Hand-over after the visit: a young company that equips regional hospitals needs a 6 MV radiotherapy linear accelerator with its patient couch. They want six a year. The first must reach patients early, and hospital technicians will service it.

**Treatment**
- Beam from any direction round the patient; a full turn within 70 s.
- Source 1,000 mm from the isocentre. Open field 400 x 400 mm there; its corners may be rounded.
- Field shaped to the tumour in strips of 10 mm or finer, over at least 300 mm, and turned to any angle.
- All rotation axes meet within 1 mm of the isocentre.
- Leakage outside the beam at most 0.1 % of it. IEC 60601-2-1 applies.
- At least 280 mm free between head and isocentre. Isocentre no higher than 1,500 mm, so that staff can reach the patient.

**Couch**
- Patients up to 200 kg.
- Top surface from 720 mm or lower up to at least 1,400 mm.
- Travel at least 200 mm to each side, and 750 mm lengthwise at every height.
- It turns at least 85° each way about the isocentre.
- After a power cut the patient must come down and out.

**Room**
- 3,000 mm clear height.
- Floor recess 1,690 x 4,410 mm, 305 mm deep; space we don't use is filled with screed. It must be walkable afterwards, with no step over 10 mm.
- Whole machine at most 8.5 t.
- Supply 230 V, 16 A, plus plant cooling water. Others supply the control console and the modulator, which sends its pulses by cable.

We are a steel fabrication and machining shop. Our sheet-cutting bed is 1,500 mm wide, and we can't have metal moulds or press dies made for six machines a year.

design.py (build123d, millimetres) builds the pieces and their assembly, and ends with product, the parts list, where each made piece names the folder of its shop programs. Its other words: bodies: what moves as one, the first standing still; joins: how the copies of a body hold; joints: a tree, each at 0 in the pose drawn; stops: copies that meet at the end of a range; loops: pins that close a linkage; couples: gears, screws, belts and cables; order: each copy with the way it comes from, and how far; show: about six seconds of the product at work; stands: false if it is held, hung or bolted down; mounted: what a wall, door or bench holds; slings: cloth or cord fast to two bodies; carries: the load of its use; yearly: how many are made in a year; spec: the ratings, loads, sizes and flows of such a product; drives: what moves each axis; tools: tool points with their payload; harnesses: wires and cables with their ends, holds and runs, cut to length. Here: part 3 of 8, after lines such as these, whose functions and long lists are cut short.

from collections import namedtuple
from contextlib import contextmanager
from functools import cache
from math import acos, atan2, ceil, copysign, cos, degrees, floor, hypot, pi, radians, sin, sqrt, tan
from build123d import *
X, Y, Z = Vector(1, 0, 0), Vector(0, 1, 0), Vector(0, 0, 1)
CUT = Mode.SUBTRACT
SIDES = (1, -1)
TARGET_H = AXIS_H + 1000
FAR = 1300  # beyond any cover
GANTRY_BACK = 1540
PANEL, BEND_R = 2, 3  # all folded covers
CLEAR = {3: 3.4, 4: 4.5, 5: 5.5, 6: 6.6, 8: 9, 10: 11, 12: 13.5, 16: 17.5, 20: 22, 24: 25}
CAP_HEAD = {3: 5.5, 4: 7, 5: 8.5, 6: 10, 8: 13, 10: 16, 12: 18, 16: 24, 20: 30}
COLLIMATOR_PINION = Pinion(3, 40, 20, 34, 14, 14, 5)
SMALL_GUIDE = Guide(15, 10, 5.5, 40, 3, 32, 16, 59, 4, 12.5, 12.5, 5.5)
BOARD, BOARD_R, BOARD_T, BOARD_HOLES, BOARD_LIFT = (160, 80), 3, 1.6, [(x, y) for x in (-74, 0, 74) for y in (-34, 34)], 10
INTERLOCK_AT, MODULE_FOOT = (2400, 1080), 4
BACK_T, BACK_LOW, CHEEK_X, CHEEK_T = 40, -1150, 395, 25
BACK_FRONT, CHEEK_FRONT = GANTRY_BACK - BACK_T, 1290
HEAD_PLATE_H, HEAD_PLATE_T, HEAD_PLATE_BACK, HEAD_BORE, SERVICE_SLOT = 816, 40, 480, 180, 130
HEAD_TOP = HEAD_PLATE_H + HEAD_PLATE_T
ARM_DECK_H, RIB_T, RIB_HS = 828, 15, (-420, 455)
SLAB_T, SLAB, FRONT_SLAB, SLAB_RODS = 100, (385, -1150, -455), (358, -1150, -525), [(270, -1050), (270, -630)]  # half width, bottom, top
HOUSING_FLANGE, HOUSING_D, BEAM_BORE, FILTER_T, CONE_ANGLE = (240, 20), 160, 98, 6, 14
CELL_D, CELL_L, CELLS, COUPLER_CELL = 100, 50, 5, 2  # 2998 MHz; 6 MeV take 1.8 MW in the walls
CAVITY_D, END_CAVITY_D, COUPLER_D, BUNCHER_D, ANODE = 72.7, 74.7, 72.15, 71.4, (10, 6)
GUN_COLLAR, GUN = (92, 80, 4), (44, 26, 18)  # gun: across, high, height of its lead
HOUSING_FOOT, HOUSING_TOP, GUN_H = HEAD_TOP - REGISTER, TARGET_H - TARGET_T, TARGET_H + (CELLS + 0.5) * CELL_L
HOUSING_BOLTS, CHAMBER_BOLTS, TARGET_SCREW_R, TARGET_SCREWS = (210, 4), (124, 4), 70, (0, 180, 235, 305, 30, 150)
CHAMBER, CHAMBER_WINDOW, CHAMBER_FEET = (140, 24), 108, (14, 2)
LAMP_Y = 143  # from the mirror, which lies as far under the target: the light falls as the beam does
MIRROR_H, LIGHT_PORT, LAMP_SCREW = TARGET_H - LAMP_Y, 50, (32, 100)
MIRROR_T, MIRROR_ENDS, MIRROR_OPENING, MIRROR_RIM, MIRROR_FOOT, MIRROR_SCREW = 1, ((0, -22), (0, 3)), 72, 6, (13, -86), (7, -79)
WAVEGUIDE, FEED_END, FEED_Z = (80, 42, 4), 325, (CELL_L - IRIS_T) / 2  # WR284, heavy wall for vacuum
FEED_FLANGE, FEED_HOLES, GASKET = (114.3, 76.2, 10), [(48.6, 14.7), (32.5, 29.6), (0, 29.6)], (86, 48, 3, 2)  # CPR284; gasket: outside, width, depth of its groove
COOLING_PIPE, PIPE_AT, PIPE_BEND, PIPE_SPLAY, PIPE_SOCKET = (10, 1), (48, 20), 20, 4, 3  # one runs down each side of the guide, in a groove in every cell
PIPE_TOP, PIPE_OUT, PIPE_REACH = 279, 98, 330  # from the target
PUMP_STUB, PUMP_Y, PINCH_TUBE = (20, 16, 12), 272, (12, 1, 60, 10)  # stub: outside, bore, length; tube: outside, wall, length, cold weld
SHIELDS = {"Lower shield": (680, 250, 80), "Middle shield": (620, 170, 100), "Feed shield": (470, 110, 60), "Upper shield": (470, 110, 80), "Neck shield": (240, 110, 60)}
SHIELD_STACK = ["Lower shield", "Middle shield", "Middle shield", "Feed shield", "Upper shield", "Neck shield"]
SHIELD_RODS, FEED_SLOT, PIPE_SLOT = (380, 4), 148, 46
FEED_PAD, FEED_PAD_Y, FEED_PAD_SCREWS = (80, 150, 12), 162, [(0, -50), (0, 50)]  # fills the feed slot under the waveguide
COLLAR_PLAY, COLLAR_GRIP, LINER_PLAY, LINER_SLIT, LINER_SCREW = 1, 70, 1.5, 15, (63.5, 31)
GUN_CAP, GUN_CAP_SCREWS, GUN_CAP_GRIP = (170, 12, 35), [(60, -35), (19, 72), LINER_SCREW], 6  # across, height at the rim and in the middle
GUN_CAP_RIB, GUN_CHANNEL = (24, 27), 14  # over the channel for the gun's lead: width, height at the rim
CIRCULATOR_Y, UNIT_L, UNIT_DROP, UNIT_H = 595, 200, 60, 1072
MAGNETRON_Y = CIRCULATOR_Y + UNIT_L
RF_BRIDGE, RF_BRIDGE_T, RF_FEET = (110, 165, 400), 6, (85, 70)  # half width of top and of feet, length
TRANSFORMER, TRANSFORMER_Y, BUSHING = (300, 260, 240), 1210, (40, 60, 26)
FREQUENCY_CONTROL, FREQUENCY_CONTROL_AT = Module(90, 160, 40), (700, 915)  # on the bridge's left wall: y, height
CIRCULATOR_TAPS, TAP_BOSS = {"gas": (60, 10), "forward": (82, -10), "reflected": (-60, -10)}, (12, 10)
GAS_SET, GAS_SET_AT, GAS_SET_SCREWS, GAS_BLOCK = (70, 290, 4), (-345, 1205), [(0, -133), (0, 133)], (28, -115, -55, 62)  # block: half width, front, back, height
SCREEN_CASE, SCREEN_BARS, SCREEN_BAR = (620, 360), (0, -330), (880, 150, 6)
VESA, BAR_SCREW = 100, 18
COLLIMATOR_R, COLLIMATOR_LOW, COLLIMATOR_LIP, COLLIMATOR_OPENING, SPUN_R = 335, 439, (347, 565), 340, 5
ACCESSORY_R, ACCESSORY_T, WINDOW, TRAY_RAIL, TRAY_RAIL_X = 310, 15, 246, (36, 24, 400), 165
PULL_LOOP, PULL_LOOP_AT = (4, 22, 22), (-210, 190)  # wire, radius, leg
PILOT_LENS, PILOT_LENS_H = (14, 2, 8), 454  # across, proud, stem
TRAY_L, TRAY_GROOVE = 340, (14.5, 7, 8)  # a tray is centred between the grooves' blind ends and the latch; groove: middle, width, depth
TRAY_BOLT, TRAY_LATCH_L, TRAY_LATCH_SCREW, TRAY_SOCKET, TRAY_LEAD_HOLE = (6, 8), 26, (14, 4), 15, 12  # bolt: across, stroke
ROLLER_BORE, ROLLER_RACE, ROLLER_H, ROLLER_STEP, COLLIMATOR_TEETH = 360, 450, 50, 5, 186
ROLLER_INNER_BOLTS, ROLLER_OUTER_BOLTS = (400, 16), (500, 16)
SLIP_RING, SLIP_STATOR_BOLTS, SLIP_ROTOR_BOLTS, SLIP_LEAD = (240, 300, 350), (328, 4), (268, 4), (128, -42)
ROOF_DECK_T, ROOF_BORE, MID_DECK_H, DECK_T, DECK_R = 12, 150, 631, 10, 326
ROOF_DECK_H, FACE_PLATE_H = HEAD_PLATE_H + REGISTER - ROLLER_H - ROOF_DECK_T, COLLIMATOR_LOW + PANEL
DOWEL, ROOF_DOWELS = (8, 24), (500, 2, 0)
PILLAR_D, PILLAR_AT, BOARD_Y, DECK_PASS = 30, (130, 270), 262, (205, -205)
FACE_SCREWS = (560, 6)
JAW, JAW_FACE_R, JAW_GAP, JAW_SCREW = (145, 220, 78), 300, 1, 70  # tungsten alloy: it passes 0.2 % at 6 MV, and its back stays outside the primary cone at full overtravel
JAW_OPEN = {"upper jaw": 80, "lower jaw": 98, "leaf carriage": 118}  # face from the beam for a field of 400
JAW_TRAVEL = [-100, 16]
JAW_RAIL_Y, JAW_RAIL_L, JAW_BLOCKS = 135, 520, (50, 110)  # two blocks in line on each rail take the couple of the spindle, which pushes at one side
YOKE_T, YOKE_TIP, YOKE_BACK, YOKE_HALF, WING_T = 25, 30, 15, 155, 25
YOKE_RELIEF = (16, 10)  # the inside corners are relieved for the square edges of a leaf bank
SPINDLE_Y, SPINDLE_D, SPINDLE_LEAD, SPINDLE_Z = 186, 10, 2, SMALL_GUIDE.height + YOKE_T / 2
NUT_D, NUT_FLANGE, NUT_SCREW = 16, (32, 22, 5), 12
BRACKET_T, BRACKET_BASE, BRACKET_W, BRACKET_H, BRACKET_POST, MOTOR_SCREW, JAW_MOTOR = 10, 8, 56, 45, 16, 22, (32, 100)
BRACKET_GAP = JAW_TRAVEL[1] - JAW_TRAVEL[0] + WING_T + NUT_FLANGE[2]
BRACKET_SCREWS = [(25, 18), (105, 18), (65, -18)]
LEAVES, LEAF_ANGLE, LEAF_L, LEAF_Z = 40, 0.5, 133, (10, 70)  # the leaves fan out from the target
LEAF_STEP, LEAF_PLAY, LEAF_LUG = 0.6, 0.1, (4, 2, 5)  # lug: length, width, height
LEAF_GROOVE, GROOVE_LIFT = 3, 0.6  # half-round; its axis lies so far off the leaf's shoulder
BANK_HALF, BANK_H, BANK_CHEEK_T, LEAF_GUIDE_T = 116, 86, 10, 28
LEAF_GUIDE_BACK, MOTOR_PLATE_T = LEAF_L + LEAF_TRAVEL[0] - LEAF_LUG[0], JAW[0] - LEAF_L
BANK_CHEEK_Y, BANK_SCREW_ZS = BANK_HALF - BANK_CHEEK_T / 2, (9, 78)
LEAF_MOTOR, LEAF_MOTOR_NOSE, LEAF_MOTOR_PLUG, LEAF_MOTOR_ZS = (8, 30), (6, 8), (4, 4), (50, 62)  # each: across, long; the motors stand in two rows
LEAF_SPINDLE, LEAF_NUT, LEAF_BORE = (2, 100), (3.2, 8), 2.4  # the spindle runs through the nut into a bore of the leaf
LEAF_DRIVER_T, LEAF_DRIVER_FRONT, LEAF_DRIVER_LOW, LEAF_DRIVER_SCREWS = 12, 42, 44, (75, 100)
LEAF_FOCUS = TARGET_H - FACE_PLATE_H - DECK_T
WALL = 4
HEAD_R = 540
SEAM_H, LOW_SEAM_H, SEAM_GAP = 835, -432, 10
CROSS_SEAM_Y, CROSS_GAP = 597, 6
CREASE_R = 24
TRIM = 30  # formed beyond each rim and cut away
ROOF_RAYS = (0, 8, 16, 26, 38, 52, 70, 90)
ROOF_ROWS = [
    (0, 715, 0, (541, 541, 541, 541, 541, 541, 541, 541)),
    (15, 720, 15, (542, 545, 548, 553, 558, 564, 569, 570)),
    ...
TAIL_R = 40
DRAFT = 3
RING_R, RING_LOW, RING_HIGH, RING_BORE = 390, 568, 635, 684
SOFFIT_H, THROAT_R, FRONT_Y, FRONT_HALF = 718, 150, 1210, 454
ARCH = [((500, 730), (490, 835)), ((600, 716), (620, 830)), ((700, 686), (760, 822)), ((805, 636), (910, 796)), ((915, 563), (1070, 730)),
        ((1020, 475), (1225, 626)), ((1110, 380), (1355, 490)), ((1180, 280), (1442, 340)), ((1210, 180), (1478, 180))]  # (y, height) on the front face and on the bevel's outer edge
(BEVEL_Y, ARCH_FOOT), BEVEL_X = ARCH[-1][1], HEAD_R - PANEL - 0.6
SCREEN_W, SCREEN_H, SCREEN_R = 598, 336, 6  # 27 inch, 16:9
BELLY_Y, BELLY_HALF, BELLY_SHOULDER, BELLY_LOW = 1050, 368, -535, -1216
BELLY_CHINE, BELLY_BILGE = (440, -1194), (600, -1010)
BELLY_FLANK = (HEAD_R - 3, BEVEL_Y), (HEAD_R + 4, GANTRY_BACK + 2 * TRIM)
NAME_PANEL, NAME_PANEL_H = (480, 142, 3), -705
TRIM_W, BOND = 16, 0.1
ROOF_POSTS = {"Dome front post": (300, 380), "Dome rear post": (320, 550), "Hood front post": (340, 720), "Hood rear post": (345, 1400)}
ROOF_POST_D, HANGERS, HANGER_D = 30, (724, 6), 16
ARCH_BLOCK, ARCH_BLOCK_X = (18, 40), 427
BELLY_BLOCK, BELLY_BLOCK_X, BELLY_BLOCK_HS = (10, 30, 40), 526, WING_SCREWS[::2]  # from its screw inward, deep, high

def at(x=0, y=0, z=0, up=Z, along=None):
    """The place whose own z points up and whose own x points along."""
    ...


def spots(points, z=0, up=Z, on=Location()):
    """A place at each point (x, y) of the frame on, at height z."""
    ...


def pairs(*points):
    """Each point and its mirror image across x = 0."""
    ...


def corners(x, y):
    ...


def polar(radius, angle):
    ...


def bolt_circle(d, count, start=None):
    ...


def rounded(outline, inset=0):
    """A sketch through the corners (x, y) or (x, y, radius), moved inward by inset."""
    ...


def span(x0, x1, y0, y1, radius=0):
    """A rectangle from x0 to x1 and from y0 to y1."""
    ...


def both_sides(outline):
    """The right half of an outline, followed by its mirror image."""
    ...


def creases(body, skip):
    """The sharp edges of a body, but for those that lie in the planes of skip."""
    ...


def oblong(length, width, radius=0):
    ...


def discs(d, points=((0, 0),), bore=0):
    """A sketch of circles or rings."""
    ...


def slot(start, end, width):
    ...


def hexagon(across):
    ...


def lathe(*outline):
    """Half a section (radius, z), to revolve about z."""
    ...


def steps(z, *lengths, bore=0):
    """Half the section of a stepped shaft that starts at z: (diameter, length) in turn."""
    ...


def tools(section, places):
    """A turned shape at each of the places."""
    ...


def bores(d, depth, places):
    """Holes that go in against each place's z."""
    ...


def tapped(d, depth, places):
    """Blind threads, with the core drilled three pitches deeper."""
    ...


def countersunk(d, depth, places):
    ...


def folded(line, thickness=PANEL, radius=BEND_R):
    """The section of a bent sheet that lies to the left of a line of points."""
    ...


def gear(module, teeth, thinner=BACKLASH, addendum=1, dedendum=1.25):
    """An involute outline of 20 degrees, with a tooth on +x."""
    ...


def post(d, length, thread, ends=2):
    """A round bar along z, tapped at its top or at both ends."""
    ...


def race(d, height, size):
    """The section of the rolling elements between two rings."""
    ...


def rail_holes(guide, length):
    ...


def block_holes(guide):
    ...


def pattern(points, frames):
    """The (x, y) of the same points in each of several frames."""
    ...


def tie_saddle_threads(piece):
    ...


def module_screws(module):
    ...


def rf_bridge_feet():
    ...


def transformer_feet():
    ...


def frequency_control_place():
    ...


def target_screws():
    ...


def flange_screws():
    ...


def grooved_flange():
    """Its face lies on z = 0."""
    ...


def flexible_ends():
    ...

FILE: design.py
def make_flexible_guide():
    width, height, wall = WAVEGUIDE
    start, finish = (point(end, z=FEED_FLANGE[2]) for end in flexible_ends())
    middle, bore = (start + finish) / 2, oblong(width - 2 * wall, height - 2 * wall)
    with BuildPart() as guide:  # its corrugations are left out
        with BuildLine() as path:
            TangentArc(start, middle, tangent=Y)
            TangentArc(finish, middle, tangent=-Y)
        for section, mode in ((oblong(width - wall, height - wall), Mode.ADD), (bore, CUT)):
            sweep(at(*start, Y) * section, path.wire(), mode=mode)
        for end in flexible_ends():
            add(end * grooved_flange())
            extrude(end * bore, FEED_FLANGE[2], mode=CUT)
    return guide.part


def make_cooling_pipe():
    (d, wall), r = COOLING_PIPE, PIPE_BEND
    with BuildPart() as pipe:
        with BuildLine(Plane.YZ) as path:
            Line((0, -PIPE_SOCKET), (0, PIPE_TOP - r))
            ThreePointArc((0, PIPE_TOP - r), (r, PIPE_TOP), (2 * r, PIPE_TOP - r))
            FilletPolyline((2 * r, PIPE_TOP - r), (2 * r, PIPE_OUT), (PIPE_REACH, PIPE_OUT), radius=r)
        sweep(Pos(Z=-PIPE_SOCKET) * discs(d, bore=d - 2 * wall), path.line)
    return pipe.part


def make_electron_gun():
    with BuildPart() as gun:
        revolve(steps(0, (GUN_COLLAR[0], 8), (GUN[0], GUN[1] - 8)))
        revolve(steps(0, (ANODE[0], 12)), mode=CUT)
    return gun.part


def make_ion_pump():
    with BuildPart() as pump:
        extrude(discs(PUMP_STUB[0], bore=PUMP_STUB[1]), 18)
        extrude(Pos(Z=18) * oblong(70, 60, 5), 70)
    return pump.part


def make_monitor_chamber():
    d, height = CHAMBER
    with BuildPart() as chamber:
        extrude(Pos(Z=height) * discs(d), CHAMBER_FEET[1] - height)
        extrude(discs(CHAMBER_FEET[0], bolt_circle(*CHAMBER_BOLTS)), CHAMBER_FEET[1])
        Hole(CHAMBER_WINDOW / 2)  # its clear foils are left out
        extrude(discs(CLEAR[5], bolt_circle(*CHAMBER_BOLTS)), height, mode=CUT)
    return chamber.part


def mirror_place():
    """The back of the mirror's frame, where the beam crosses it, from the housing's foot."""
    return at(z=MIRROR_H - HOUSING_FOOT, up=(Z - Y).normalized())


def make_mirror_frame():
    (half, start), knee = MIRROR_FOOT, HOUSING_FOOT - MIRROR_H
    with BuildPart() as frame:
        extrude(Plane.YZ * folded([(knee + 12, 12), (knee, 0), (start, 0)], MIRROR_T, 1.5), half, both=True)
        extrude(mirror_place() * slot(*MIRROR_ENDS, MIRROR_OPENING + 2 * MIRROR_RIM), -MIRROR_T)
        extrude(mirror_place() * slot(*MIRROR_ENDS, MIRROR_OPENING), -MIRROR_T, mode=CUT)
        extrude(discs(CLEAR[4], pairs(MIRROR_SCREW)), -MIRROR_T, mode=CUT)
    return frame.part


def make_mirror_film():
    with BuildPart() as film:
        extrude(slot(*MIRROR_ENDS, MIRROR_OPENING + 2 * MIRROR_RIM - 1), 0.3)
    return film.part


def make_field_lamp():
    """Its own z runs from the light source toward the mirror."""
    foot = at(0, HOUSING_FOOT + HOUSING_FLANGE[1] - MIRROR_H, LAMP_Y - LAMP_SCREW[1], Y)
    with BuildPart() as lamp:
        revolve(steps(-20, (40, 78)))
        extrude(foot * oblong(2 * LAMP_SCREW[0] + 14, 28, 4), 4)
        extrude(foot * oblong(24, 28), 20)
        revolve(lathe((0, 0), (2, 0), (17, 58), (0, 58)), mode=CUT)
        extrude(foot * discs(CLEAR[4], pairs((LAMP_SCREW[0], 0))), 4, mode=CUT)
    return lamp.part


def pipe_places():
    return [Pos(side * PIPE_AT[0], PIPE_AT[1]) * Rot(Z=-side * PIPE_SPLAY) for side in SIDES]


def shield_ring(name, gap=0, pipes=False):
    outside, bore, height = SHIELDS[name]
    with BuildPart() as ring:
        extrude(discs(outside, bore=bore), height)
        if gap:
            extrude(span(-gap / 2, gap / 2, PIPE_AT[1] - PIPE_SLOT / 2, outside), height, mode=CUT)
        for place in pipe_places() * pipes:
            extrude(place * slot((0, 0), (0, 2 * PIPE_BEND), PIPE_SLOT), height, mode=CUT)
        if outside > SHIELD_RODS[0]:
            extrude(discs(20, bolt_circle(*SHIELD_RODS)), height, mode=CUT)
    return ring.part


def make_lower_shield():
    return shield_ring("Lower shield", SERVICE_SLOT)


def make_middle_shield():
    """Closed all round the target: leads pass below it, waveguide and water above."""
    with BuildPart() as ring:
        add(shield_ring("Middle shield"))
        add(tapped(6, 16, spots(FEED_PAD_SCREWS, SHIELDS["Middle shield"][2], on=Pos(0, FEED_PAD_Y))), mode=CUT)
    return ring.part


def make_feed_pad():
    width, length, thick = FEED_PAD
    with BuildPart() as pad:
        extrude(oblong(width, length), thick)
        add(countersunk(6, thick, spots(FEED_PAD_SCREWS, thick)), mode=CUT)
    return pad.part


def make_feed_shield():
    return shield_ring("Feed shield", FEED_SLOT)


def make_upper_shield():
    with BuildPart() as ring:
        add(shield_ring("Upper shield", pipes=True))
        add(tapped(4, 8, tie_saddle_threads("Upper shield")), mode=CUT)
    return ring.part


def make_neck_shield():
    with BuildPart() as neck:
        add(shield_ring("Neck shield", pipes=True))
        add(tapped(6, 14, spots(pairs(*GUN_CAP_SCREWS[:2]), SHIELDS["Neck shield"][2])), mode=CUT)
    return neck.part


def shield_foot(name, k=0):
    return HEAD_TOP + sum(SHIELDS[below][2] for below in SHIELD_STACK[:SHIELD_STACK.index(name) + k])


def gun_cap_h():
    return shield_foot("Neck shield") + SHIELDS["Neck shield"][2]


def collar_height():
    return shield_foot("Feed shield") - TARGET_H - COLLAR_PLAY


def make_target_collar():
    """One half; turned over, it is the other."""
    height, screws = collar_height(), [spot for spot in target_screws() if spot[0] > 0]
    with BuildPart() as half:
        extrude(discs(SHIELDS["Middle shield"][1] - 2 * LINER_PLAY, bore=CELL_D + 2 * COLLAR_PLAY), height / 2, both=True)
        split(bisect_by=Plane.YZ.offset(0.05))
        extrude(slot((0, PIPE_AT[1]), PIPE_AT, COOLING_PIPE[0] + 2 * COLLAR_PLAY), height, both=True, mode=CUT)
        extrude(discs(CLEAR[8], screws), height, both=True, mode=CUT)
        for side in SIDES:
            add(bores(CAP_HEAD[8] + 2, height - COLLAR_GRIP, spots(screws, side * height / 2, Z * side)), mode=CUT)
    return half.part


def liner_screw(side):
    return at(side * LINER_SCREW[0], LINER_SCREW[1], gun_cap_h() - TARGET_H)


def pipe_liner():
    """It is lowered over the pipe's bend, and hangs from the gun cap."""
    place, foot, top = pipe_places()[0], collar_height() + COLLAR_PLAY, gun_cap_h() - TARGET_H
    with BuildPart() as liner:
        extrude(place * Pos(Z=foot) * slot((0, 0), (0, 2 * PIPE_BEND), PIPE_SLOT - 2 * LINER_PLAY), top - foot)
        extrude(place * slot((0, 0), (0, 2 * PIPE_BEND), LINER_SLIT), top, mode=CUT)
        extrude(place * span(-LINER_SLIT / 2, LINER_SLIT / 2, 0, PIPE_REACH), PIPE_OUT + PIPE_BEND, mode=CUT)
        extrude(span(0, WAVEGUIDE[0] / 2 + LINER_PLAY, 0, FEED_END), shield_foot("Upper shield") - TARGET_H, mode=CUT)
        extrude(discs(CELL_D + 4 * COLLAR_PLAY), top, mode=CUT)
        add(tapped(6, 14, [liner_screw(1)]), mode=CUT)
    return liner.part


def make_right_pipe_liner():
    return pipe_liner()


def make_left_pipe_liner():
    with BuildPart() as liner:
        mirror(pipe_liner(), Plane.YZ)
    return liner.part


def make_gun_cap():
    (d, rim, crown), foot = GUN_CAP, GUN_H - gun_cap_h()
    with BuildPart() as cap:
        revolve(lathe((0, 0), (d / 2, 0), (d / 2, rim), (4, crown), (0, crown)))
        extrude(Plane.YZ * rounded([(0, 0), (d / 2, 0), (d / 2, GUN_CAP_RIB[1]), (0, crown - 2)]), GUN_CAP_RIB[0] / 2, both=True)
        extrude(discs(GUN[0] + 4), foot + GUN[1] + 1, mode=CUT)
        extrude(span(-GUN_CHANNEL / 2, GUN_CHANNEL / 2, 0, d), foot + GUN[2] + GUN_CHANNEL / 2, mode=CUT)
        add(tools(steps(0, (CLEAR[6], GUN_CAP_GRIP), (11, crown)), spots(pairs(*GUN_CAP_SCREWS))), mode=CUT)
    return cap.part


def make_microwave_bridge():
    top, feet, length = RF_BRIDGE
    height = UNIT_H - UNIT_DROP - ARM_DECK_H - RF_BRIDGE_T
    with BuildPart() as bridge:
        extrude(Plane.XZ * folded([(-feet, 0), (-top, 0), (-top, height), (top, height), (top, 0), (feet, 0)], RF_BRIDGE_T, 8), length / 2, both=True)
        extrude(discs(CLEAR[8], [(x, y - MAGNETRON_Y) for x, y in rf_bridge_feet()]), RF_BRIDGE_T, mode=CUT)
        extrude(Pos(Z=height) * discs(6, pattern(corners(*RF_FEET), [Pos(0, side * UNIT_L / 2) for side in SIDES])), RF_BRIDGE_T, mode=CUT)
        add(bores(4, RF_BRIDGE_T, spots(module_screws(FREQUENCY_CONTROL), on=Pos(0, -MAGNETRON_Y, -ARM_DECK_H) * frequency_control_place())), mode=CUT)
    return bridge.part


def unit_foot():
    with BuildPart() as foot:
        extrude(Pos(Z=-UNIT_DROP) * oblong(2 * RF_FEET[0] + 24, UNIT_L - 30, 5), 6)
        extrude(Pos(Z=-UNIT_DROP) * discs(CLEAR[6], corners(*RF_FEET)), 6, mode=CUT)
    return foot.part


def circulator_ports():
    return [place for side in SIDES for place in spots(flange_screws(), on=at(0, side * UNIT_L / 2, 0, Y * side))]


def circulator_tap(name):
    """The mouth of the gas port, or of a directional coupler's socket."""
    return at(-FEED_FLANGE[0] / 2 - TAP_BOSS[1], *CIRCULATOR_TAPS[name], -X)


def make_circulator():
    with BuildPart() as unit:
        add(unit_foot())
        extrude(oblong(FEED_FLANGE[0], UNIT_L), FEED_FLANGE[1] / 2, both=True)
        extrude(discs(110), UNIT_DROP - 1, both=True)  # magnets
        add(tools(steps(0, (60, 150), (76, 50)), [at(up=-X)]))  # water load
        add(bores(*TAP_BOSS, [circulator_tap(name) for name in CIRCULATOR_TAPS]))
        add(bores(4, FEED_FLANGE[0] / 2, [circulator_tap("gas")]), mode=CUT)
        add(bores(6, 14, circulator_ports()) + bores(4, 8, tie_saddle_threads("Circulator")), mode=CUT)
        extrude(Plane.XZ * oblong(WAVEGUIDE[0] - 2 * WAVEGUIDE[2], WAVEGUIDE[1] - 2 * WAVEGUIDE[2]), UNIT_L / 2, both=True, mode=CUT)
    return unit.part


def make_magnetron():
    flange = at(0, -UNIT_L / 2, 0, Y)
    with BuildPart() as unit:
        add(unit_foot())
        extrude(Plane.XZ.offset(-20) * rounded(both_sides([(72, 5 - UNIT_DROP), (72, 55, 15), (48, 55), (48, -40)])), 45, both=True)  # magnet
        add(tools(steps(-50, (96, 100)), [at(0, 20, 8, X)]))  # anode block
        add(tools(steps(0, (44, 70), (56, 10), (30, 20)), [at(0, 20, 8, Y)]))  # cathode stem
        add(tools(steps(0, (30, 75), (42, 20)), [at(0, 20)]))  # tuner with its motor
        extrude(flange * Pos(Z=FEED_FLANGE[2]) * oblong(*WAVEGUIDE[:2]), 80)
        add(flange * grooved_flange())
    return unit.part


def make_gas_set():
    half, front, back, height = GAS_BLOCK
    with BuildPart() as unit:
        extrude(oblong(*GAS_SET[:2], 6), GAS_SET[2])
        extrude(span(-half, half, front, back, 4), height)  # regulator, relief valve and pressure switch
        add(tools(steps(0, (18, 20), (54, 150)), [at(0, back, 34, Y)]))  # bottle
        extrude(span(-20, 20, 0, 80), 20)  # its cradle
        add(tools(steps(0, (12, 8), (40, 18)), [at(0, front + 22, height)]))  # gauge
        add(tools(steps(0, (10, 18)), [at(0, back - 8, height)]))  # valve for purging and filling
        extrude(discs(CLEAR[8], GAS_SET_SCREWS), GAS_SET[2], mode=CUT)
    return unit.part


def make_pulse_transformer():
    width, length, height = TRANSFORMER
    with BuildPart() as tank:
        extrude(oblong(width + 56, length, 8), 6)
        extrude(oblong(width, length, 15), height)
        extrude(Pos(Z=height - 8) * oblong(width + 8, length + 8, 19), 8)
        extrude(Pos(Z=height) * span(-BUSHING[0] / 2, BUSHING[0] / 2, -BUSHING[1], 0, 5), BUSHING[2])
        extrude(discs(CLEAR[8], transformer_feet()), 6, mode=CUT)
    return tank.part


def make_screen_bar():
    with BuildPart() as bar:
        extrude(oblong(*SCREEN_BAR[:2], 5), SCREEN_BAR[2])
        extrude(discs(CLEAR[4], corners(VESA / 2, VESA / 2)), SCREEN_BAR[2], mode=CUT)  # VESA 100
        extrude(discs(CLEAR[5], corners(ARCH_BLOCK_X, 50)), SCREEN_BAR[2], mode=CUT)
        extrude(discs(CLEAR[8], corners(CHEEK_X + CHEEK_T / 2, BAR_SCREW)), SCREEN_BAR[2], mode=CUT)
    return bar.part


def make_screen():
    depth = CHEEK_FRONT - SCREEN_BAR[2] - FRONT_Y
    with BuildPart() as screen:
        extrude(oblong(300, 260, 10), depth - 30)
        extrude(Pos(Z=depth - 30) * oblong(*SCREEN_CASE, 6), 29 - WALL)
        extrude(Pos(Z=depth - 30) * oblong(SCREEN_W - 2, SCREEN_H - 2, 5), 30)
        add(bores(4, 10, spots(corners(VESA / 2, VESA / 2), up=-Z)), mode=CUT)
    return screen.part


def make_roller_inner_ring():
    height = ROLLER_H - ROLLER_STEP
    with BuildPart() as ring:
        extrude(discs(ROLLER_RACE - 2, bore=ROLLER_BORE), height)
        revolve(race(ROLLER_RACE, ROLLER_H, 9))
        extrude(discs(CLEAR[10], bolt_circle(*ROLLER_INNER_BOLTS)), height, mode=CUT)
        add(bores(17.5, 11, spots(bolt_circle(*ROLLER_INNER_BOLTS), height)), mode=CUT)
    return ring.part


def make_roller_outer_ring():
    with BuildPart() as ring:
        extrude(Pos(Z=ROLLER_STEP) * gear(COLLIMATOR_PINION.module, COLLIMATOR_TEETH), ROLLER_H - ROLLER_STEP)
        Hole(ROLLER_RACE / 2 + 1)
        revolve(race(ROLLER_RACE, ROLLER_H, 9.1), mode=CUT)
        add(bores(10, 22, spots(bolt_circle(*ROLLER_OUTER_BOLTS), ROLLER_H)), mode=CUT)
        add(bores(DOWEL[0], DOWEL[1] - ROOF_DECK_T + 2, spots(bolt_circle(*ROOF_DOWELS), ROLLER_H)), mode=CUT)
    return ring.part


def make_slip_ring_stator():
    with BuildPart() as ring:
        extrude(discs(SLIP_RING[2], bore=SLIP_RING[1] + 1), ROLLER_H - 10)
        revolve(race(SLIP_RING[1], ROLLER_H, 4.1), mode=CUT)
        extrude(discs(CLEAR[5], bolt_circle(*SLIP_STATOR_BOLTS)), ROLLER_H, mode=CUT)
    return ring.part


def make_slip_ring_rotor():
    with BuildPart() as ring:
        extrude(Pos(Z=ROLLER_STEP) * discs(SLIP_RING[1] - 1, bore=SLIP_RING[0]), ROLLER_H - ROLLER_STEP)
        revolve(race(SLIP_RING[1], ROLLER_H, 4))
        add(bores(5, 12, spots(bolt_circle(*SLIP_ROTOR_BOLTS), ROLLER_H)), mode=CUT)
    return ring.part


def opposite(x, y):
    return [(x, y), (-x, -y)]


def make_collimator_roof():
    with BuildPart() as plate:
        extrude(discs(2 * DECK_R, bore=ROOF_BORE), ROOF_DECK_T)
        extrude(discs(16, opposite(*SLIP_LEAD)), ROOF_DECK_T, mode=CUT)
        extrude(discs(CLEAR[10], bolt_circle(*ROLLER_OUTER_BOLTS)), ROOF_DECK_T, mode=CUT)
        extrude(discs(DOWEL[0] + 0.03, bolt_circle(*ROOF_DOWELS)), ROOF_DECK_T, mode=CUT)
        extrude(discs(CLEAR[5], bolt_circle(*SLIP_ROTOR_BOLTS)), ROOF_DECK_T, mode=CUT)
        add(countersunk(10, ROOF_DECK_T, spots(corners(*PILLAR_AT[::-1]), ROOF_DECK_T)), mode=CUT)
    return plate.part


def stage_frames():
    """Each pair of beam blocks: on its deck, with x along its travel."""
    return {"upper jaw": at(z=MID_DECK_H + DECK_T, along=Y), "lower jaw": at(z=MID_DECK_H, up=-Z), "leaf carriage": at(z=FACE_PLATE_H + DECK_T)}


def both_ways(frame):
    return [frame, frame * Rot(Z=180)]


def bracket_place(stage):
    """The inner face of the bracket's motor wall, which the yoke meets when shut."""
    return Pos(JAW_OPEN[stage] - JAW_TRAVEL[1] + JAW_TRAVEL[0] + YOKE_TIP, SPINDLE_Y)


def stage_holes(stage):
    halves = both_ways(stage_frames()[stage])
    return (discs(3, pattern(rail_holes(SMALL_GUIDE, JAW_RAIL_L), [half * Pos(0, JAW_RAIL_Y) for half in halves])).faces()
            + discs(5, pattern(BRACKET_SCREWS, [half * bracket_place(stage) for half in halves])).faces())


def make_jaw_deck():
    with BuildPart() as plate:
        extrude(discs(2 * DECK_R), DECK_T)
        extrude(oblong(170, 170, 20), DECK_T, mode=CUT)
        extrude(discs(44, corners(*DECK_PASS)), DECK_T, mode=CUT)
        extrude(stage_holes("upper jaw") + stage_holes("lower jaw"), DECK_T, mode=CUT)
        extrude(discs(CLEAR[10], corners(*PILLAR_AT) + corners(*PILLAR_AT[::-1])), DECK_T, mode=CUT)
    return plate.part


def collimator_boards():
    return [half * Pos(0, BOARD_Y) for half in both_ways(Pos(Z=FACE_PLATE_H + DECK_T))]


def make_face_plate():
    with BuildPart() as plate:
        extrude(discs(2 * DECK_R), DECK_T)
        extrude(oblong(WINDOW, WINDOW, 40), DECK_T, mode=CUT)
        extrude(stage_holes("leaf carriage"), DECK_T, mode=CUT)
        extrude(discs(3, pattern(BOARD_HOLES, collimator_boards())), DECK_T, mode=CUT)
        extrude(discs(6, bolt_circle(*FACE_SCREWS, 0)), DECK_T, mode=CUT)
        extrude(discs(TRAY_LEAD_HOLE, [tray_lead_spot()]), DECK_T, mode=CUT)
        add(countersunk(10, DECK_T, spots(corners(*PILLAR_AT), up=-Z)), mode=CUT)
    return plate.part


def make_upper_pillar():
    return post(PILLAR_D, ROOF_DECK_H - MID_DECK_H - DECK_T, 10)


def make_lower_pillar():
    return post(PILLAR_D, MID_DECK_H - FACE_PLATE_H - DECK_T, 10)


def jaw_screws():
    return [at(JAW[0], side * JAW_SCREW, SPINDLE_Z, X) for side in SIDES]


def make_jaw():
    length, width, height = JAW
    with BuildPart() as jaw:
        extrude(Plane.XZ * span(0, length, JAW_GAP, JAW_GAP + height), width / 2, both=True)
        extrude(Plane.XZ * discs(2 * JAW_FACE_R, [(JAW_FACE_R, JAW_GAP + height / 2)]), width, both=True, mode=Mode.INTERSECT)
        add(tapped(8, 20, jaw_screws()), mode=CUT)
    return jaw.part


def leaf_places():
    """Each leaf is turned about the line through the target, so that its flanks lie along the rays."""
    return [Pos(Z=LEAF_FOCUS) * Rot(X=(k - (LEAVES - 1) / 2) * LEAF_ANGLE) * Pos(Z=-LEAF_FOCUS) for k in range(LEAVES)]


def leaf_row(z, turns):
    """Where the leaves' middles pass the height z, seen along the travel."""
    return [(point(turn, z=z).Y, point(turn, z=z).Z) for turn in turns]


def groove_heights():
    return LEAF_Z[0] - GROOVE_LIFT, LEAF_Z[1] + GROOVE_LIFT


def leaf(drive_z):
    """A step in each flank laps over the next leaf; round ribs run in the guide, and the lug on the tail stops against it."""
    (low, high), middle, (lug_l, lug_w, lug_h) = LEAF_Z, sum(LEAF_Z) / 2, LEAF_LUG
    flank = lambda side, z, step: (side * ((LEAF_FOCUS - z) * tan(radians(LEAF_ANGLE / 2)) - LEAF_PLAY / 2) + step * LEAF_STEP / 2, z)
    right, left = ([flank(side, z, step) for z, step in ((low, -1), (middle + side * LEAF_PLAY, -1), (middle + side * LEAF_PLAY, 1), (high, 1))] for side in SIDES)
    tail = [at(LEAF_L, 0, drive_z, X)]
    with BuildPart() as blade:
        extrude(Plane.YZ * rounded(right + left[::-1]), LEAF_L)
        extrude(Plane.YZ * slot(*((0, z) for z in groove_heights()), LEAF_GROOVE - LEAF_PLAY), LEAF_L)
        extrude(Plane.XZ * rounded([(6, 0), (LEAF_L, 0), (LEAF_L, 2 * middle), (6, 2 * middle), (0, middle + 10), (0, middle - 10)]), 10, both=True, mode=Mode.INTERSECT)
        extrude(Plane.YZ.offset(LEAF_L) * span(-lug_w / 2, lug_w / 2, high, high + lug_h), -lug_l)
        add(bores(LEAF_BORE, LEAF_SPINDLE[1] + 2, tail) + bores(LEAF_NUT[0] + 0.05, LEAF_NUT[1], tail), mode=CUT)
    return blade.part


def make_leaf():
    return leaf(LEAF_MOTOR_ZS[0])

def make_even_leaf():
    return leaf(LEAF_MOTOR_ZS[1])


def bank_screws():
    return pairs(*((BANK_CHEEK_Y, z) for z in BANK_SCREW_ZS))


def bank_outline():
    return span(-BANK_HALF, BANK_HALF, JAW_GAP, BANK_H)


def leaf_grooves():
    return [spot for z in groove_heights() for spot in leaf_row(z, leaf_places())]


def leaf_window(corner=3.5):
    fan = LEAF_FOCUS * tan(radians(LEAVES * LEAF_ANGLE / 2))
    with BuildSketch() as window:
        add(discs(2 * (LEAF_FOCUS - groove_heights()[0]), [(0, LEAF_FOCUS)], 2 * (LEAF_FOCUS - groove_heights()[1])))
        add(rounded(both_sides([(LEAF_GROOVE, LEAF_FOCUS), (fan + LEAF_GROOVE, 0)])), mode=Mode.INTERSECT)
        fillet(window.vertices(), corner)
    return window.sketch


def make_leaf_guide():
    with BuildPart() as guide:
        extrude(bank_outline(), LEAF_GUIDE_T)
        extrude(leaf_window(), LEAF_GUIDE_T, mode=CUT)
        extrude(discs(LEAF_GROOVE, leaf_grooves()), LEAF_GUIDE_T, mode=CUT)
        extrude(discs(CLEAR[5], bank_screws()), LEAF_GUIDE_T, mode=CUT)
    return guide.part


def make_leaf_motor_plate():
    with BuildPart() as plate:
        extrude(bank_outline(), MOTOR_PLATE_T)
        for row, z in enumerate(LEAF_MOTOR_ZS):
            extrude(discs(LEAF_MOTOR_NOSE[0], leaf_row(z, leaf_places()[row::2])), MOTOR_PLATE_T, mode=CUT)
        extrude(discs(8, pairs((JAW_SCREW, SPINDLE_Z))), MOTOR_PLATE_T, mode=CUT)
        extrude(discs(CLEAR[5], bank_screws()), MOTOR_PLATE_T, mode=CUT)
    return plate.part


def make_bank_cheek():
    with BuildPart() as cheek:
        extrude(Plane.XZ * span(LEAF_GUIDE_BACK, LEAF_L, JAW_GAP, BANK_H), BANK_CHEEK_T / 2, both=True)
        add(tapped(5, 20, [at(x, 0, z, way) for x, way in ((LEAF_GUIDE_BACK, -X), (LEAF_L, X)) for z in BANK_SCREW_ZS]), mode=CUT)
        add(tapped(4, 10, [at(x, 0, BANK_H) for x in LEAF_DRIVER_SCREWS]), mode=CUT)
    return cheek.part


def make_leaf_motor():  # the spindle, which turns, is drawn as part of its gearmotor
    (d, length), (spindle_d, reach) = LEAF_MOTOR, LEAF_SPINDLE
    with BuildPart() as motor:
        revolve(steps(-MOTOR_PLATE_T - reach, (spindle_d, reach + MOTOR_PLATE_T - LEAF_MOTOR_NOSE[1]), LEAF_MOTOR_NOSE, (d, length), LEAF_MOTOR_PLUG))
    return motor.part


def make_leaf_nut():
    with BuildPart() as body:
        extrude(discs(LEAF_NUT[0], bore=LEAF_SPINDLE[0] + 0.05), -LEAF_NUT[1])
    return body.part


def leaf_motor_seats():
    return [turn * at(JAW[0], 0, LEAF_MOTOR_ZS[k % 2], X) for k, turn in enumerate(leaf_places())]


def leaf_driver_screws():
    return [at(x, side * BANK_CHEEK_Y, BANK_H + MODULE_FOOT) for x in LEAF_DRIVER_SCREWS for side in SIDES]


def make_leaf_driver():
    """It covers the bank, and its two rows of sockets are pushed onto the motors' plugs."""
    back = JAW[0] + LEAF_MOTOR[1]
    with BuildPart() as driver:
        extrude(Plane.XZ * span(LEAF_DRIVER_FRONT, back, BANK_H, BANK_H + LEAF_DRIVER_T), BANK_HALF, both=True)
        extrude(Plane.XZ * span(back, back + LEAF_DRIVER_T, LEAF_DRIVER_LOW, BANK_H + LEAF_DRIVER_T), BANK_HALF - BANK_CHEEK_T, both=True)
        add(tools(steps(LEAF_MOTOR[1], (LEAF_MOTOR_PLUG[0] + 0.4, LEAF_MOTOR_PLUG[1] + 1)), leaf_motor_seats()), mode=CUT)
        add(tools(steps(-MODULE_FOOT, (CLEAR[4], MODULE_FOOT), (CAP_HEAD[4] + 1, LEAF_DRIVER_T)), leaf_driver_screws()), mode=CUT)
    return driver.part


def yoke_screws():
    return pattern(block_holes(SMALL_GUIDE), [Pos(x, side * JAW_RAIL_Y) for x in JAW_BLOCKS for side in SIDES])


def nut_seat():
    return at(YOKE_TIP + WING_T, SPINDLE_Y, SPINDLE_Z, X)


def make_jaw_yoke():
    back, wing, inside = JAW[0] + YOKE_BACK, YOKE_TIP + WING_T, JAW[1] / 2 + 7
    relief = [(JAW[0] - YOKE_RELIEF[0], inside, 2), (JAW[0] - YOKE_RELIEF[0], inside + YOKE_RELIEF[1], 7), (JAW[0], inside + YOKE_RELIEF[1], 7)]
    with BuildPart() as yoke:
        extrude(Pos(Z=SMALL_GUIDE.height) * rounded([(YOKE_TIP, -YOKE_HALF, 2), (back, -YOKE_HALF, 20), (back, YOKE_HALF, 20), (wing, YOKE_HALF, 7), (wing, SPINDLE_Y + 19, 2), (YOKE_TIP, SPINDLE_Y + 19, 2),
                                                     (YOKE_TIP, inside, 2), *relief, *[(x, -y, r) for x, y, r in reversed(relief)], (YOKE_TIP, -inside, 2)]), YOKE_T)
        add(bores(CLEAR[3], YOKE_T, spots(yoke_screws(), SMALL_GUIDE.height + YOKE_T)), mode=CUT)
        add(bores(CLEAR[8], YOKE_BACK, [screw * Pos(Z=YOKE_BACK) for screw in jaw_screws()]), mode=CUT)
        add(bores(NUT_D, WING_T, [nut_seat()]), mode=CUT)
        add(tapped(3, 9, spots(pairs((NUT_SCREW, 0)), on=nut_seat())), mode=CUT)
    return yoke.part


def make_spindle_bracket():
    with BuildPart() as bracket:
        extrude(span(-BRACKET_T, BRACKET_GAP + BRACKET_T, -BRACKET_W / 2, BRACKET_W / 2), BRACKET_BASE)
        extrude(span(-BRACKET_T, 0, -BRACKET_W / 2, BRACKET_W / 2), BRACKET_H)
        extrude(span(BRACKET_GAP, BRACKET_GAP + BRACKET_T, -BRACKET_POST / 2, BRACKET_POST / 2), BRACKET_H)
        extrude(discs(CLEAR[5], BRACKET_SCREWS), BRACKET_BASE, mode=CUT)
        add(bores(14, BRACKET_T, [at(z=SPINDLE_Z, up=X)]) + bores(6, BRACKET_T, [at(BRACKET_GAP + BRACKET_T, 0, SPINDLE_Z, X)]), mode=CUT)
        add(bores(4, BRACKET_T, [at(-BRACKET_T, side * MOTOR_SCREW, SPINDLE_Z, -X) for side in SIDES]), mode=CUT)
    return bracket.part


def make_spindle_motor():
    d, length = JAW_MOTOR
    with BuildPart() as motor:
        extrude(oblong(BRACKET_W - 2, d, 4), -4)
        revolve(steps(-length, (d - 4, 16), (d - 2, 44), (d, length - 60), (13.9, 3)))  # encoders, motor, gearhead, pilot
        revolve(steps(-20.1, (20.2, 4.2), (SPINDLE_D + 0.1, 19)), mode=CUT)
        extrude(discs(CLEAR[4], pairs((MOTOR_SCREW, 0))), -4, mode=CUT)
    return motor.part


def make_spindle():
    with BuildPart() as spindle:
        revolve(steps(-20, (20, 4), (SPINDLE_D, 15 + BRACKET_T + BRACKET_GAP), (5.95, BRACKET_T)))
    return spindle.part


def make_spindle_nut():
    with BuildPart() as body:
        extrude(oblong(*NUT_FLANGE[:2], 5), NUT_FLANGE[2])
        extrude(discs(NUT_D - 0.1), -20)
        Hole(SPINDLE_D / 2)
        extrude(discs(CLEAR[3], pairs((NUT_SCREW, 0))), NUT_FLANGE[2], mode=CUT)
    return body.part


def crosshair():
    return [((-WINDOW / 2, 0), (WINDOW / 2, 0)), ((0, -WINDOW / 2), (0, WINDOW / 2))]


def make_crosshair_window():
    with BuildPart() as film:
        extrude(oblong(WINDOW + 20, WINDOW + 20, 50), 1)
        for turn in (0, 90):
            extrude(Pos(Z=1) * Rot(Z=turn) * oblong(WINDOW, 0.15), -0.3, mode=CUT)
    return film.part


def collimator_cover_line():
    """The inside of the spun cover, from the opening outward."""
    inside, lip = COLLIMATOR_R - PANEL, COLLIMATOR_LIP[1] - FACE_PLATE_H
    return [(COLLIMATOR_OPENING / 2, 0), (inside, 0), (inside, lip), (COLLIMATOR_LIP[0], lip)]


def pilot_lens_seat():
    return at(0, -COLLIMATOR_R, PILOT_LENS_H - FACE_PLATE_H, -Y)


def make_collimator_cover():
    with BuildPart() as cover:
        revolve(Plane.XZ * folded(collimator_cover_line()[::-1], radius=SPUN_R))
        extrude(discs(CLEAR[6], bolt_circle(*FACE_SCREWS, 0)), -PANEL, mode=CUT)
        extrude(discs(TRAY_LEAD_HOLE, [tray_lead_spot()]), -PANEL, mode=CUT)
        add(bores(PILOT_LENS[2], 2 * PANEL, [pilot_lens_seat()]), mode=CUT)
    return cover.part


def tray_rail_screws():
    return [(0, y) for y in (-150, 0, 150)]


def make_accessory_plate():
    lead_x, lead_y = tray_lead_spot()
    with BuildPart() as plate:
        extrude(discs(2 * ACCESSORY_R), ACCESSORY_T)
        extrude(oblong(WINDOW + 8, WINDOW + 8, 40), ACCESSORY_T, mode=CUT)
        add(countersunk(6, ACCESSORY_T, spots(bolt_circle(*FACE_SCREWS, 0), ACCESSORY_T)), mode=CUT)
        extrude(discs(6, pairs(*((TRAY_RAIL_X, y) for _, y in tray_rail_screws()))), ACCESSORY_T, mode=CUT)
        extrude(discs(TRAY_LEAD_HOLE, [(lead_x, -lead_y)]), ACCESSORY_T, mode=CUT)
        add(bores(PULL_LOOP[0], ACCESSORY_T, spots(pairs((PULL_LOOP[1], 0)), on=pull_loop_place())), mode=CUT)
    return plate.part


def pull_loop_place():
    return at(*PULL_LOOP_AT, ACCESSORY_T, along=Vector(1, -0.4))


def make_pull_loop():
    wire, radius, leg = PULL_LOOP
    with BuildPart() as loop:
        with BuildLine(Plane.XZ) as path:
            Line((radius, 2 - ACCESSORY_T), (radius, leg))
            ThreePointArc((radius, leg), (0, leg + radius), (-radius, leg))
            Line((-radius, leg), (-radius, 2 - ACCESSORY_T))
        sweep(Pos(radius, 0, 2 - ACCESSORY_T) * discs(wire - 0.1), path.line)
    return loop.part


def tray_rail_section():
    half, height = TRAY_RAIL[0] / 2, TRAY_RAIL[1]
    return [(-half, 0), (half, 0), (half, height - 6), (half - 6, height), (-half, height)]


def tray_groove_end():
    """The centre of the round end that a tray 6 thick meets."""
    return TRAY_L / 2 - 2


def tray_latch_seat():
    """On the rail's outer face; its own x points to the tray, its own y to the accessory plate."""
    return at(TRAY_RAIL[0] / 2, TRAY_GROOVE[0], -(TRAY_L + TRAY_BOLT[0] + 1) / 2, X, Z)


def tray_lead_spot():
    """Where the latch's lead enters the collimator."""
    x, _, y = point(tray_latch_seat(), z=TRAY_SOCKET)
    return (TRAY_RAIL_X + x, y)


def tray_rail(side):
    """Its groove is blind toward the stand."""
    middle, width, depth = TRAY_GROOVE
    with BuildPart() as rail:
        extrude(rounded(tray_rail_section()), TRAY_RAIL[2] / 2, both=True)
        extrude(Plane.YZ.offset(-TRAY_RAIL[0] / 2) * slot((middle, -side * TRAY_RAIL[2]), (middle, side * tray_groove_end()), width), depth, mode=CUT)
        add(countersunk(6, TRAY_RAIL[1], [at(0, TRAY_RAIL[1], y, Y) for _, y in tray_rail_screws()]), mode=CUT)
    return rail.part


def make_tray_rail():
    with BuildPart() as rail:
        add(tray_rail(1))
        add(bores(TRAY_BOLT[0] + 0.2, TRAY_RAIL[0], [tray_latch_seat()]), mode=CUT)
        add(tapped(4, 10, spots(pairs(TRAY_LATCH_SCREW), on=tray_latch_seat())), mode=CUT)
    return rail.part


def make_left_tray_rail():
    return tray_rail(-1)


def make_tray_latch():
    (d, stroke), top = TRAY_BOLT, TRAY_GROOVE[0] - 1
    with BuildPart() as body:
        extrude(span(-20, 20, -7, top, 2), 4)
        extrude(span(-9, 9, -7, top, 2), TRAY_LATCH_L)
        Hole(d / 2 + 0.03)
        extrude(Pos(Z=4) * oblong(10.1, 10.1), 3 + stroke, mode=CUT)
        extrude(discs(CLEAR[4], pairs(TRAY_LATCH_SCREW)), 4, mode=CUT)
    return body.part


def make_tray_bolt():
    """A tray pushes it back by its bevel; it springs out behind the tray, and is drawn by its knob."""
    d = TRAY_BOLT[0]
    tip = TRAY_GROOVE[2] - TRAY_RAIL[0] - d + 1
    with BuildPart() as bolt:
        revolve(steps(tip, (d, TRAY_LATCH_L + 4 - tip), (14, 8)))
        extrude(Pos(Z=4) * oblong(10, 10), 3)
        extrude(Plane.XZ * rounded([(d / 2 - 1, tip), (-d / 2 - 1, tip + d), (-d / 2 - 1, tip)]), d, both=True, mode=CUT)
    return bolt.part


def make_pilot_lens():
    across, proud, stem = PILOT_LENS
    with BuildPart() as lens:
        extrude(oblong(across, across, 1.5), proud)
        extrude(discs(stem - 0.1), -2 * PANEL)
    return lens.part


def under_roof(x, y):
    """The place on the inside of the roof over a point, facing outward."""
    spot, out = roof_body(WALL).faces().sort_by(SortBy.AREA)[-1].find_intersection_points(Axis((x, y, SEAM_H), Z))[0]
    return at(*spot, out)


def roof_screw(name, side):
    x, y = ROOF_POSTS[name]
    return under_roof(side * x, y)


def roof_post_place(name, side):
    """The post's foot; its own x points down the roof's slope."""
    x, y = ROOF_POSTS[name]
    out = heading(roof_screw(name, side))
    return at(side * x, y, HEAD_TOP if y < HEAD_PLATE_BACK else ARM_DECK_H, along=Vector(out.X, out.Y))


def roof_post_top(name):
    """The slanted face, on whose rim the crowned roof rests."""
    screw = roof_screw(name, 1)
    rim = [screw.inverse() * under_roof(*spot) for spot in pattern(bolt_circle(ROOF_POST_D, 12, 0), [Pos(*ROOF_POSTS[name])])]
    return roof_post_place(name, 1).inverse() * screw * Pos(Z=min(place.position.Z for place in rim))


def roof_post(name):
    top = roof_post_top(name)
    with BuildPart() as bar:
        extrude(discs(ROOF_POST_D), top.position.Z + ROOF_POST_D)
        split(bisect_by=Plane(top), keep=Keep.BOTTOM)
        add(tapped(6, 12, [top]), mode=CUT)
    return bar.part


def make_dome_front_post():
    return roof_post("Dome front post")


def make_dome_rear_post():
    return roof_post("Dome rear post")


def make_hood_front_post():
    return roof_post("Hood front post")


def make_hood_rear_post():
    return roof_post("Hood rear post")


def roof_screws(cover):
    return [roof_screw(name, side) * Pos(Z=WALL) for name in ROOF_POSTS if name.startswith(cover) for side in SIDES]


def roof_arch(radii, inset):
    """One section of the roof, closed across its feet."""
    rays = [*ROOF_RAYS, *(180 - ray for ray in ROOF_RAYS[-2::-1])]
    points = [Vector(polar(radius, ray)) for radius, ray in zip([*radii, *radii[-2::-1]], rays)]
    skin = Edge.make_spline(points, parameters=rays)
    arch = Edge.make_spline([spot + Z.cross(skin.tangent_at(spot)) * inset for spot in points], parameters=rays)
    return Face(Wire([arch, Edge.make_line(arch @ 1, arch @ 0)]))


@cache
def roof_body(inset):
    """Dome and hood as one solid. inset moves the skin inward."""
    with BuildPart() as body:
        loft([Pos(0, y, h) * Rot(X=180 - tilt) * roof_arch(radii, inset) for y, h, tilt, radii in ROOF_ROWS])
        extrude(Pos(Z=SEAM_H - TRIM) * oblong(2 * FAR, 3 * FAR), FAR, mode=Mode.INTERSECT)
    return body.part


def dome_body(inset):
    with BuildPart() as body:
        add(roof_body(inset))
        split(bisect_by=Plane.XZ.offset(-CROSS_SEAM_Y - TRIM))
    return body.part


def hood_body(inset):
    tail = Plane((0, GANTRY_BACK + PANEL - inset, SEAM_H), z_dir=(0, -1, -tan(radians(DRAFT))))
    with BuildPart() as body:
        add(roof_body(inset))
        split(bisect_by=Plane.XZ.offset(TRIM - CROSS_SEAM_Y), keep=Keep.BOTTOM)
        split(bisect_by=tail)
        fillet(body.faces().sort_by(Axis.Y)[-1].edges().sort_by(SortBy.LENGTH)[-1], TAIL_R - inset)
    return body.part


def make_dome():
    outside, room = dome_body(0), dome_body(WALL)
    with BuildPart() as dome:
        add(outside)
        add(room, mode=CUT)
        extrude(Plane.YZ * span(-FAR, CROSS_SEAM_Y - CROSS_GAP / 2, SEAM_H + SEAM_GAP / 2, 2 * FAR), FAR, both=True, mode=Mode.INTERSECT)
        add(bores(CLEAR[6], 2 * WALL, roof_screws("Dome")), mode=CUT)
    return dome.part


def make_hood():
    outside, room = hood_body(0), hood_body(WALL)
    with BuildPart() as hood:
        add(outside)
        add(room, mode=CUT)
        split(bisect_by=Plane.XY.offset(SEAM_H + SEAM_GAP / 2))
        split(bisect_by=Plane.XZ.offset(-CROSS_GAP / 2 - CROSS_SEAM_Y), keep=Keep.BOTTOM)
        add(bores(CLEAR[6], 2 * WALL, roof_screws("Hood")), mode=CUT)
    return hood.part


def head_body(inset):
    """Ring and cone round the collimator; the cone blends into the arm's soffit, and runs on as its bevels."""
    rim = SEAM_H - SEAM_GAP / 2
    flare = (HEAD_R - RING_R) / (rim - RING_HIGH)
    top = (HEAD_R + 2 * TRIM * flare, rim + 2 * TRIM)
    cone_top = (top[0] + WALL, top[1])
    foot = RING_R - (RING_HIGH - RING_LOW) * tan(radians(DRAFT))
    throat = (RING_R + (SOFFIT_H - RING_HIGH) * flare, SOFFIT_H, THROAT_R)
    with BuildPart() as body:
        with BuildSketch(Plane.XZ):
            add(rounded(both_sides([(RING_R - WALL, RING_HIGH), throat, (2 * HEAD_R, SOFFIT_H), (2 * HEAD_R, top[1])]), inset))
            split(bisect_by=Plane.YZ)
        revolve(axis=Axis.Z)
        with BuildSketch(Plane.XZ):
            add(rounded(both_sides([(RING_R - TRIM * flare, RING_HIGH - TRIM), top]), inset))
        extrude(amount=-CROSS_SEAM_Y - TRIM, mode=Mode.INTERSECT)
        creases = [edge for edge in body.edges() if abs(edge.center().X) > RING_R and edge.center().Z < SOFFIT_H + TRIM and edge.bounding_box().size.Y > TRIM]
        fillet(creases, CREASE_R - inset)
        with BuildSketch(Plane.XZ):
            add(rounded(both_sides([(foot, RING_LOW, 10), (RING_R, RING_HIGH, 12), cone_top]), inset))
            split(bisect_by=Plane.YZ)
        revolve(axis=Axis.Z)
        split(bisect_by=Plane.XY.offset(rim + TRIM), keep=Keep.BOTTOM)
    return body.part


def make_head_cover():
    outside, room = head_body(0), head_body(WALL)
    with BuildPart() as cover:
        add(outside)
        add(room, mode=CUT)
        split(bisect_by=Plane.XY.offset(SEAM_H - SEAM_GAP / 2), keep=Keep.BOTTOM)
        split(bisect_by=Plane.XZ.offset(CROSS_GAP / 2 - CROSS_SEAM_Y))
        with Locations((0, 0, RING_LOW)):
            Hole(RING_BORE / 2, 2 * WALL)
        add(bores(CLEAR[5], WALL, spots(bolt_circle(*HANGERS, 0), RING_LOW, -Z)), mode=CUT)
    return cover.part


def arch_body(inset):
    """The front of the column as a solid: a face with a bevel on each side, lofted round the arch."""
    with BuildPart() as body:
        for (y, h), (edge_y, edge_h) in ARCH:
            deep = Vector(0, edge_y - y, edge_h - h)
            past = 1.25 + inset / 100
            with BuildSketch(Plane((0, y, h), x_dir=(1, 0, 0), z_dir=Vector(1, 0, 0).cross(deep))) as across:
                add(rounded(both_sides([(FRONT_HALF, 0, CREASE_R), (2 * HEAD_R - FRONT_HALF, 2 * deep.length)]), inset))
                split(bisect_by=Plane.XZ.offset(-past * deep.length))
        loft()
        extrude(across.sketch, amount=TRIM, dir=(0, 0, -1))
    return body.part


def make_arch_cover():
    outside, room = arch_body(0), arch_body(WALL)
    with BuildPart() as cover:
        add(outside)
        add(room, mode=CUT)
        extrude(Plane.YZ * span(CROSS_SEAM_Y + CROSS_GAP / 2, BEVEL_Y, ARCH_FOOT, SEAM_H - SEAM_GAP / 2), BEVEL_X, both=True, mode=Mode.INTERSECT)
    return cover.part


def make_screen_cover():
    low, edge = LOW_SEAM_H + SEAM_GAP / 2, FRONT_Y + (BEVEL_Y - FRONT_Y) * (BEVEL_X - FRONT_HALF) / (HEAD_R - FRONT_HALF)
    with BuildPart() as cover:
        extrude(Pos(Z=low) * folded(both_sides([(-BEVEL_X, edge), (-FRONT_HALF, FRONT_Y)]), WALL, CREASE_R - WALL), ARCH_FOOT - BOND - low)
        extrude(Plane.XZ.offset(-FRONT_Y) * oblong(SCREEN_W, SCREEN_H, SCREEN_R), -WALL, mode=CUT)
    return cover.part


def belly_body(inset):
    """The counterweight cover as a solid: its plan, cut by its side view and by its keel."""
    top, back = LOW_SEAM_H + TRIM, GANTRY_BACK + TRIM
    rise = (LOW_SEAM_H - SEAM_GAP / 2 - BELLY_SHOULDER) / (FRONT_Y - BELLY_Y)
    with BuildPart() as body:
        with BuildSketch(Plane.XY.offset(top)):
            add(rounded(both_sides([(BELLY_HALF, BELLY_Y), (FRONT_HALF + 2, FRONT_Y, 200), (*BELLY_FLANK[0], 200), BELLY_FLANK[1]]), inset))
        extrude(amount=-FAR)
        split(bisect_by=Plane((0, BELLY_Y, BELLY_SHOULDER), z_dir=(0, rise, -1)).offset(inset))
        with BuildSketch(Plane.XZ.offset(-BELLY_Y)):
            add(rounded([(0, BELLY_LOW, 5000), *both_sides([(*BELLY_CHINE, 200), BELLY_BILGE, (BELLY_BILGE[0], 0)])], inset))
        extrude(amount=FAR, dir=(0, 1, -tan(radians(DRAFT))), both=True, mode=Mode.INTERSECT)
        split(bisect_by=Plane.XZ.offset(-back))
        fillet(creases(body.part, skip=(Plane.XY.offset(top), Plane.XZ.offset(-back))), CREASE_R - inset)
    return body.part


def make_belly_cover():
    outside, room = belly_body(0), belly_body(WALL)
    with BuildPart() as cover:
        add(outside)
        add(room, mode=CUT)
        split(bisect_by=Plane.XY.offset(LOW_SEAM_H - SEAM_GAP / 2), keep=Keep.BOTTOM)
        split(bisect_by=Plane.XZ.offset(0.5 - GANTRY_BACK))
        add(countersunk(5, WALL, spots(belly_screws(), on=at(0, BELLY_Y, 0, -Y))), mode=CUT)
    return cover.part


def make_cover_hanger():
    return post(HANGER_D, HEAD_PLATE_H - RING_LOW - WALL, 5, ends=1)


def make_arch_block():
    length = CHEEK_FRONT - SCREEN_BAR[2] - FRONT_Y - WALL
    with BuildPart() as block:
        extrude(oblong(*ARCH_BLOCK), length)
        add(tapped(5, 18, [at(z=length)]), mode=CUT)
    return block.part


def belly_block_section():
    """Its slanted side lies on the inside of the belly cover's flank."""
    (inward, deep, _), ((x0, y0), (x1, y1)) = BELLY_BLOCK, BELLY_FLANK
    slant = (x1 - x0) / (y1 - y0)
    outward = x0 + slant * (GANTRY_BACK - y0) - WALL * hypot(1, slant) - BELLY_BLOCK_X
    return [(-inward, 0), (-inward, -deep), (outward - slant * deep, -deep), (outward, 0)]


def make_belly_block():
    with BuildPart() as block:
        extrude(rounded(belly_block_section()), BELLY_BLOCK[2] / 2, both=True)
        add(tapped(5, 14, [at(up=Y)]), mode=CUT)
    return block.part


def belly_screws():
    return pattern(corners(NAME_PANEL[0] / 2 - 25, NAME_PANEL[1] / 2 - 20), [Pos(0, NAME_PANEL_H)])


def make_belly_post():
    length = BACK_FRONT - 4 * SLAB_T - BELLY_Y - WALL
    with BuildPart() as spacer:
        extrude(hexagon(19), length)
        extrude(discs(10), -15)
        add(bores(5, 15, [at(z=length)]), mode=CUT)
    return spacer.part


def make_name_panel():
    with BuildPart() as panel:
        extrude(oblong(*NAME_PANEL[:2], 24), NAME_PANEL[2])
    return panel.part
